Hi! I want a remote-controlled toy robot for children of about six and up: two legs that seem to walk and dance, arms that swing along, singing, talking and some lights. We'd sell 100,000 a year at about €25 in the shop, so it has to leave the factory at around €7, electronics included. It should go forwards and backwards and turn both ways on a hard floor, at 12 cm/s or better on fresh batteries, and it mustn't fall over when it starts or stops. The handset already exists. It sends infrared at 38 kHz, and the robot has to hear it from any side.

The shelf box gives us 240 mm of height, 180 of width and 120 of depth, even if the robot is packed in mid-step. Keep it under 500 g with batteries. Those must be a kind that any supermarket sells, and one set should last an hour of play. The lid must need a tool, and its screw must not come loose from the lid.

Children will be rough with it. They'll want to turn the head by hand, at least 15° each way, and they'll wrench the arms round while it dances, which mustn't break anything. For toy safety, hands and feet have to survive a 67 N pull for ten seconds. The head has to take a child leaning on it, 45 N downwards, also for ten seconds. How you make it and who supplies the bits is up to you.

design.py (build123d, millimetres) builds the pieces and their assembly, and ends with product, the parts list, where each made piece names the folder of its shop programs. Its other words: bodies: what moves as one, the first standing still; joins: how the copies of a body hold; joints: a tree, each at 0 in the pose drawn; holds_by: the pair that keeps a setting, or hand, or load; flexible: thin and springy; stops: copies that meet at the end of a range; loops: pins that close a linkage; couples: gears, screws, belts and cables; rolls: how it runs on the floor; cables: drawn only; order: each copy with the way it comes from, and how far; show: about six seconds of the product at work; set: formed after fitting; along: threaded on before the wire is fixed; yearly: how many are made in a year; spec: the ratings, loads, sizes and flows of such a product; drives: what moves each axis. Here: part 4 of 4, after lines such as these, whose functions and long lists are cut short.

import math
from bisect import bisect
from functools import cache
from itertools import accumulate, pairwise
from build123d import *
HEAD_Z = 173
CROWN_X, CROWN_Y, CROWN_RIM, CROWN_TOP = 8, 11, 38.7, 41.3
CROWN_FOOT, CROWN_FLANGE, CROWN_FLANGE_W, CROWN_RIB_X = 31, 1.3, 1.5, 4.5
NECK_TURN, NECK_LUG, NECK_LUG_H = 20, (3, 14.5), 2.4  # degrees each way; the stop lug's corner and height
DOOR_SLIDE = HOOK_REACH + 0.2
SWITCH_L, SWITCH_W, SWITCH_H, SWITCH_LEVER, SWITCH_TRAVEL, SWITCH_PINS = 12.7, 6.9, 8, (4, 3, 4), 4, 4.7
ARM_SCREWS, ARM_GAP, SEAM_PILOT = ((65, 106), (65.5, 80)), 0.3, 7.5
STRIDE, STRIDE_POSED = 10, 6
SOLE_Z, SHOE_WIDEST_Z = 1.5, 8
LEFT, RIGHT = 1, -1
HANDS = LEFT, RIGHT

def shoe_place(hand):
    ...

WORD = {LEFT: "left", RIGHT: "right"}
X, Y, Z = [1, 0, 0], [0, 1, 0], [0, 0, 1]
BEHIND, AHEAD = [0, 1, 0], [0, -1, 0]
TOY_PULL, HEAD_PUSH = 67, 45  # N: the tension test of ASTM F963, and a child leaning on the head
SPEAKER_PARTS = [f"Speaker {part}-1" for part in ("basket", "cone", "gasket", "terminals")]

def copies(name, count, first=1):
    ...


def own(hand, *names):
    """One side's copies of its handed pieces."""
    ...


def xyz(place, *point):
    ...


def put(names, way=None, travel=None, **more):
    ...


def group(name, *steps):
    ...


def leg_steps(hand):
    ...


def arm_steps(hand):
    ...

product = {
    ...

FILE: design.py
    "order": [
        *leg_steps(LEFT),
        *leg_steps(RIGHT),
        arm_steps(LEFT),
        arm_steps(RIGHT),
        group("shoulders", put(["Shoulder shaft-1"]), *(put([f"@{WORD[hand]} arm"], [hand, 0, 0], 25) for hand in HANDS)),
        group("upper bridge", put(["Contact bridge-1"]), put(["Contact spring-2"], [0, 0, -1], 5)),
        group("lower bridge", put(["Contact bridge-2"]), put(["Contact spring-1"], Z, 5)),
        group("minus terminal", put(["Contact terminal-2"]), put(["Contact spring-3"], Z, 5)),
        group("switch", put(["Switch-1", "Switch lever-1"]), put(["Slider-1"], BEHIND, 10)),
        group("neck", put(["Collar-1"]), put(["Neck ring-1"], Z, 10)),
        group("chest", put(["Torso front-1"]), put(["Chest lens-1"], BEHIND, 40), put(["@neck"], BEHIND, 40)),
        group("face", put(["Head front-1"]), put(copies("Eye", 2), BEHIND, 40), put(["Crown-1"], BEHIND, 20),
              put(["Head board-1"], path=[[0, 0, -9], [0, 20, 0]]), put(copies("Head board screw", 2), BEHIND, 20)),
        group("back of head", put(["Head rear-1"]), put(SPEAKER_PARTS, AHEAD, 40), put(["Speaker clamp-1"], AHEAD, 40), put(copies("Speaker screw", 2), AHEAD, 40)),
        put(["Torso rear-1"]),
        *(put([name], BEHIND, 25) for name in ("Contact terminal-1", "@upper bridge", "@lower bridge", "@minus terminal")),  # their tabs are then folded over from the front
        put(["@switch"], AHEAD, 35),
        *(put([f"@{WORD[hand]} leg"], AHEAD, 70) for hand in HANDS),
        put(copies("Hip plate screw", 2), AHEAD, 40),
        put(["@shoulders"], AHEAD, 40),
        put(["Shaft cap-1"], AHEAD, 20),
        put(copies("Shaft screw", 2), AHEAD, 20),
        *(put(own(hand, "Hip lever"), path=[[-hand * 7, 0, 0], [0, -40, 0]]) for hand in HANDS),
        put(["Main board-1"], AHEAD, 40),
        put(copies("Main board screw", 2), AHEAD, 40),
        put(["Rocker-1"], AHEAD, 20),
        put(["@chest"], AHEAD, 40),  # the four plugs are in, and the head's lead hangs out of the neck
        put(copies("Torso screw", 4), BEHIND, 45),
        put(["@face"], AHEAD, 40),
        put(copies("Ear", 2), BEHIND, 35),
        put(["@back of head"], BEHIND, 40),  # after both plugs have gone into the head board from behind
        put(copies("Head screw", 4), BEHIND, 50),
        put(copies("Cell", 3), BEHIND, 25),
        put(["Battery door-1"], path=[[0, 0, -DOOR_SLIDE], [0, 15, 0]]),
        put(["Door screw-1"], BEHIND, 20),
    ],
    "show": [
        {"move": {"switch": SWITCH_TRAVEL}, "seconds": 0.3},
        {"light": True, "seconds": 0.4},
        {"move": {"left hip": -STRIDE - STRIDE_POSED, "roll": 25}, "seconds": 0.8},
        {"move": {"left hip": STRIDE - STRIDE_POSED, "roll": 55}, "seconds": 0.8},
        {"move": {"left hip": -STRIDE - STRIDE_POSED, "roll": 85, "neck": NECK_TURN}, "seconds": 0.8},
        {"move": {"left hip": STRIDE - STRIDE_POSED, "roll": 55, "neck": -NECK_TURN}, "seconds": 0.9},
        {"move": {"left hip": -STRIDE - STRIDE_POSED, "roll": 25, "neck": 0}, "seconds": 0.9},
        {"move": {"left hip": 0, "roll": 0}, "seconds": 0.9},
    ],
    "spec": {
        "size": [150, None, 215],
        "grams": 395,
        "volts": 4.5,
        "loads": [  # each for ten seconds
            *({"on": "Shoe outer left-1", "newtons": TOY_PULL, "way": way, "at": xyz(shoe_place(LEFT), 20, 0, SHOE_WIDEST_Z)} for way in (X, BEHIND)),
            {"on": "Arm front left-1", "newtons": TOY_PULL, "way": X, "at": [ARM_SCREWS[1][0], -10, ARM_SCREWS[1][1]]},
            {"on": "Head front-1", "newtons": HEAD_PUSH, "way": [0, 0, -1], "at": [0, -CROWN_Y - 2, HEAD_Z + CROWN_FOOT + 4]},
        ],
    },
}
